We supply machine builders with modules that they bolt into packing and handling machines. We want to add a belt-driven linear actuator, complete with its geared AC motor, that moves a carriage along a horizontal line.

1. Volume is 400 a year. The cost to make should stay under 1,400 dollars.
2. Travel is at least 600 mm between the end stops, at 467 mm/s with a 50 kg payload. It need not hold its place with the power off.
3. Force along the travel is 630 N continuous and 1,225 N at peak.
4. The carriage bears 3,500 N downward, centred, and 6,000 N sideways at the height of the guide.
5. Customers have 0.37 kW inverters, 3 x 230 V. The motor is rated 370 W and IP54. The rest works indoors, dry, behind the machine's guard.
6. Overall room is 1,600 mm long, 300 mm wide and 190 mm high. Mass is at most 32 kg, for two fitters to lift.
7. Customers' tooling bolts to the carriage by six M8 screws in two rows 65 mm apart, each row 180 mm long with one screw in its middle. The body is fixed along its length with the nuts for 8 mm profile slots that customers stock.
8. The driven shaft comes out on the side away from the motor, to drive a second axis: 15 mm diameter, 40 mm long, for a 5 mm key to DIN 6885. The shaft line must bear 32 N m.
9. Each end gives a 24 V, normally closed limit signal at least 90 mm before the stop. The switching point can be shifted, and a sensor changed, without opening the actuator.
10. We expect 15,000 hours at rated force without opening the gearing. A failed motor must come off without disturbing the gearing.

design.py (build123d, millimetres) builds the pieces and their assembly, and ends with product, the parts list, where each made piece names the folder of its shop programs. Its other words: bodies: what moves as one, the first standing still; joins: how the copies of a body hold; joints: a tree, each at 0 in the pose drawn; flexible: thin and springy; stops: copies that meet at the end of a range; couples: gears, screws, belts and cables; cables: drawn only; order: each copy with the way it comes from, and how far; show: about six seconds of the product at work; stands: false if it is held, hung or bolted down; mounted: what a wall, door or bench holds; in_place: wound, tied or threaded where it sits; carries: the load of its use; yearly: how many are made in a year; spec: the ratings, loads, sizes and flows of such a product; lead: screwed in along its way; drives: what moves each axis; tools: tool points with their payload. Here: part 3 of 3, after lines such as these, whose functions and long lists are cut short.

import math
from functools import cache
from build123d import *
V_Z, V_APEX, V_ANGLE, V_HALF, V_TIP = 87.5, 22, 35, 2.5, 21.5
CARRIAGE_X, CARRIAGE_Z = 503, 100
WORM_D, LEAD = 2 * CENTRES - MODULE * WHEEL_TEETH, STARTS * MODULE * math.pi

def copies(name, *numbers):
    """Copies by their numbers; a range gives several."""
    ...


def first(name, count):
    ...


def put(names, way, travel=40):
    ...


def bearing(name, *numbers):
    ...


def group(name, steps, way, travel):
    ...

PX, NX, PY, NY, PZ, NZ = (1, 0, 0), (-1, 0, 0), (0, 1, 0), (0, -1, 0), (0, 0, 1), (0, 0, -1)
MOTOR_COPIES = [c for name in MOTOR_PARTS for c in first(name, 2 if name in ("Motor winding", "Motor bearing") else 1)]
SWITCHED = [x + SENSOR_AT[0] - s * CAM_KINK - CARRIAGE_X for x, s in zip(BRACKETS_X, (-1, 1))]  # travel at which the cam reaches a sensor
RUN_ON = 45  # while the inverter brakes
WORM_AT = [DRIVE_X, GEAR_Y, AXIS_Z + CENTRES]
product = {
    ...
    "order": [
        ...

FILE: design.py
        put(first("Sensor bracket", 2), NY), put(first("Bracket washer", 4), NY), put(first("Bracket screw", 4), NY), put(first("Limit sensor", 2), NY), put(first("Sensor screw", 4), NY),
        put(first("Sensor plug", 2), NY, 20),
        *group("geared motor", [  # the gearbox is closed, filled with oil for life and leak-tested before the motor goes on
            {"put": ["Gear case-1"]}, put("Retaining ring-1", NX),
            *group("worm wheel", [{"put": ["Wheel hub-1"]}, put("Worm wheel-1", NY, 60), put(bearing("Gear bearing", 1), NY), put(bearing("Gear bearing", 2), PY)], NY, 70),
            *[step for k, way in ((1, NY), (2, PY)) for step in (put(f"Side gasket-{k}", way), put(f"Side cover-{k}", way), put(copies("Side cover screw", range(3 * k - 2, 3 * k + 1)), way), put(f"Hub seal-{k}", way))],
            {"group": "worm", "steps": [{"put": ["Worm shaft-1"]}, put("Worm key-1", PZ, 20), put("Worm-1", NX, 70), put(bearing("Gear bearing", 3), PX)]},
            {**put("@worm", PX, 110), "lead": LEAD, "at": WORM_AT},
            put(bearing("Worm bearing", 2), NX), put(bearing("Worm bearing", 1), NX), put("Worm nut-1", NX), put("Worm shim-1", NX),
            put("End gasket-1", NX), put("End cover-1", NX), put(first("End cover screw", 4), NX),
            put("Motor gasket-1", PX), put("Motor adapter-1", PX), put("Worm seal-1", PX), put("Motor flange-1", PX), put(first("Motor flange screw", 4), PX), put("Oil plug-1", NZ),
            put(MOTOR_COPIES, PX, 70), put(first("Motor screw", 4), NX), put("Motor plug-1", NZ)], PY, 100),
        put(first("Gearbox bolt", 4), PY, 90),
    ],
    "show": [{"move": {"travel": SWITCHED[1] + RUN_ON}, "seconds": 1.3}, {"move": {"travel": SWITCHED[0] - RUN_ON}, "seconds": 2.4}, {"move": {"travel": 150}, "seconds": 1.7}, {"move": {"travel": 0}, "seconds": 0.8}],
    "carries": [{"on": ["Carriage plate-1"], "newtons": 3500}],
    "stands": False,
    "mounted": ["Beam-1"],
    "spec": {
        "grams": 26000,
        "volts": 230, "watts": 370, "ip": 54,  # IP54 is the motor's; belt and guide lie open, behind the guard of the machine that takes the axis
        "loads": [{"on": "Carriage plate-1", "newtons": 6000, "way": PY, "at": [CARRIAGE_X, 0, V_Z]}, {"joint": "travel", "newtons": 1225}, {"joint": "pulley", "newton_metres": 32}],
    },
}
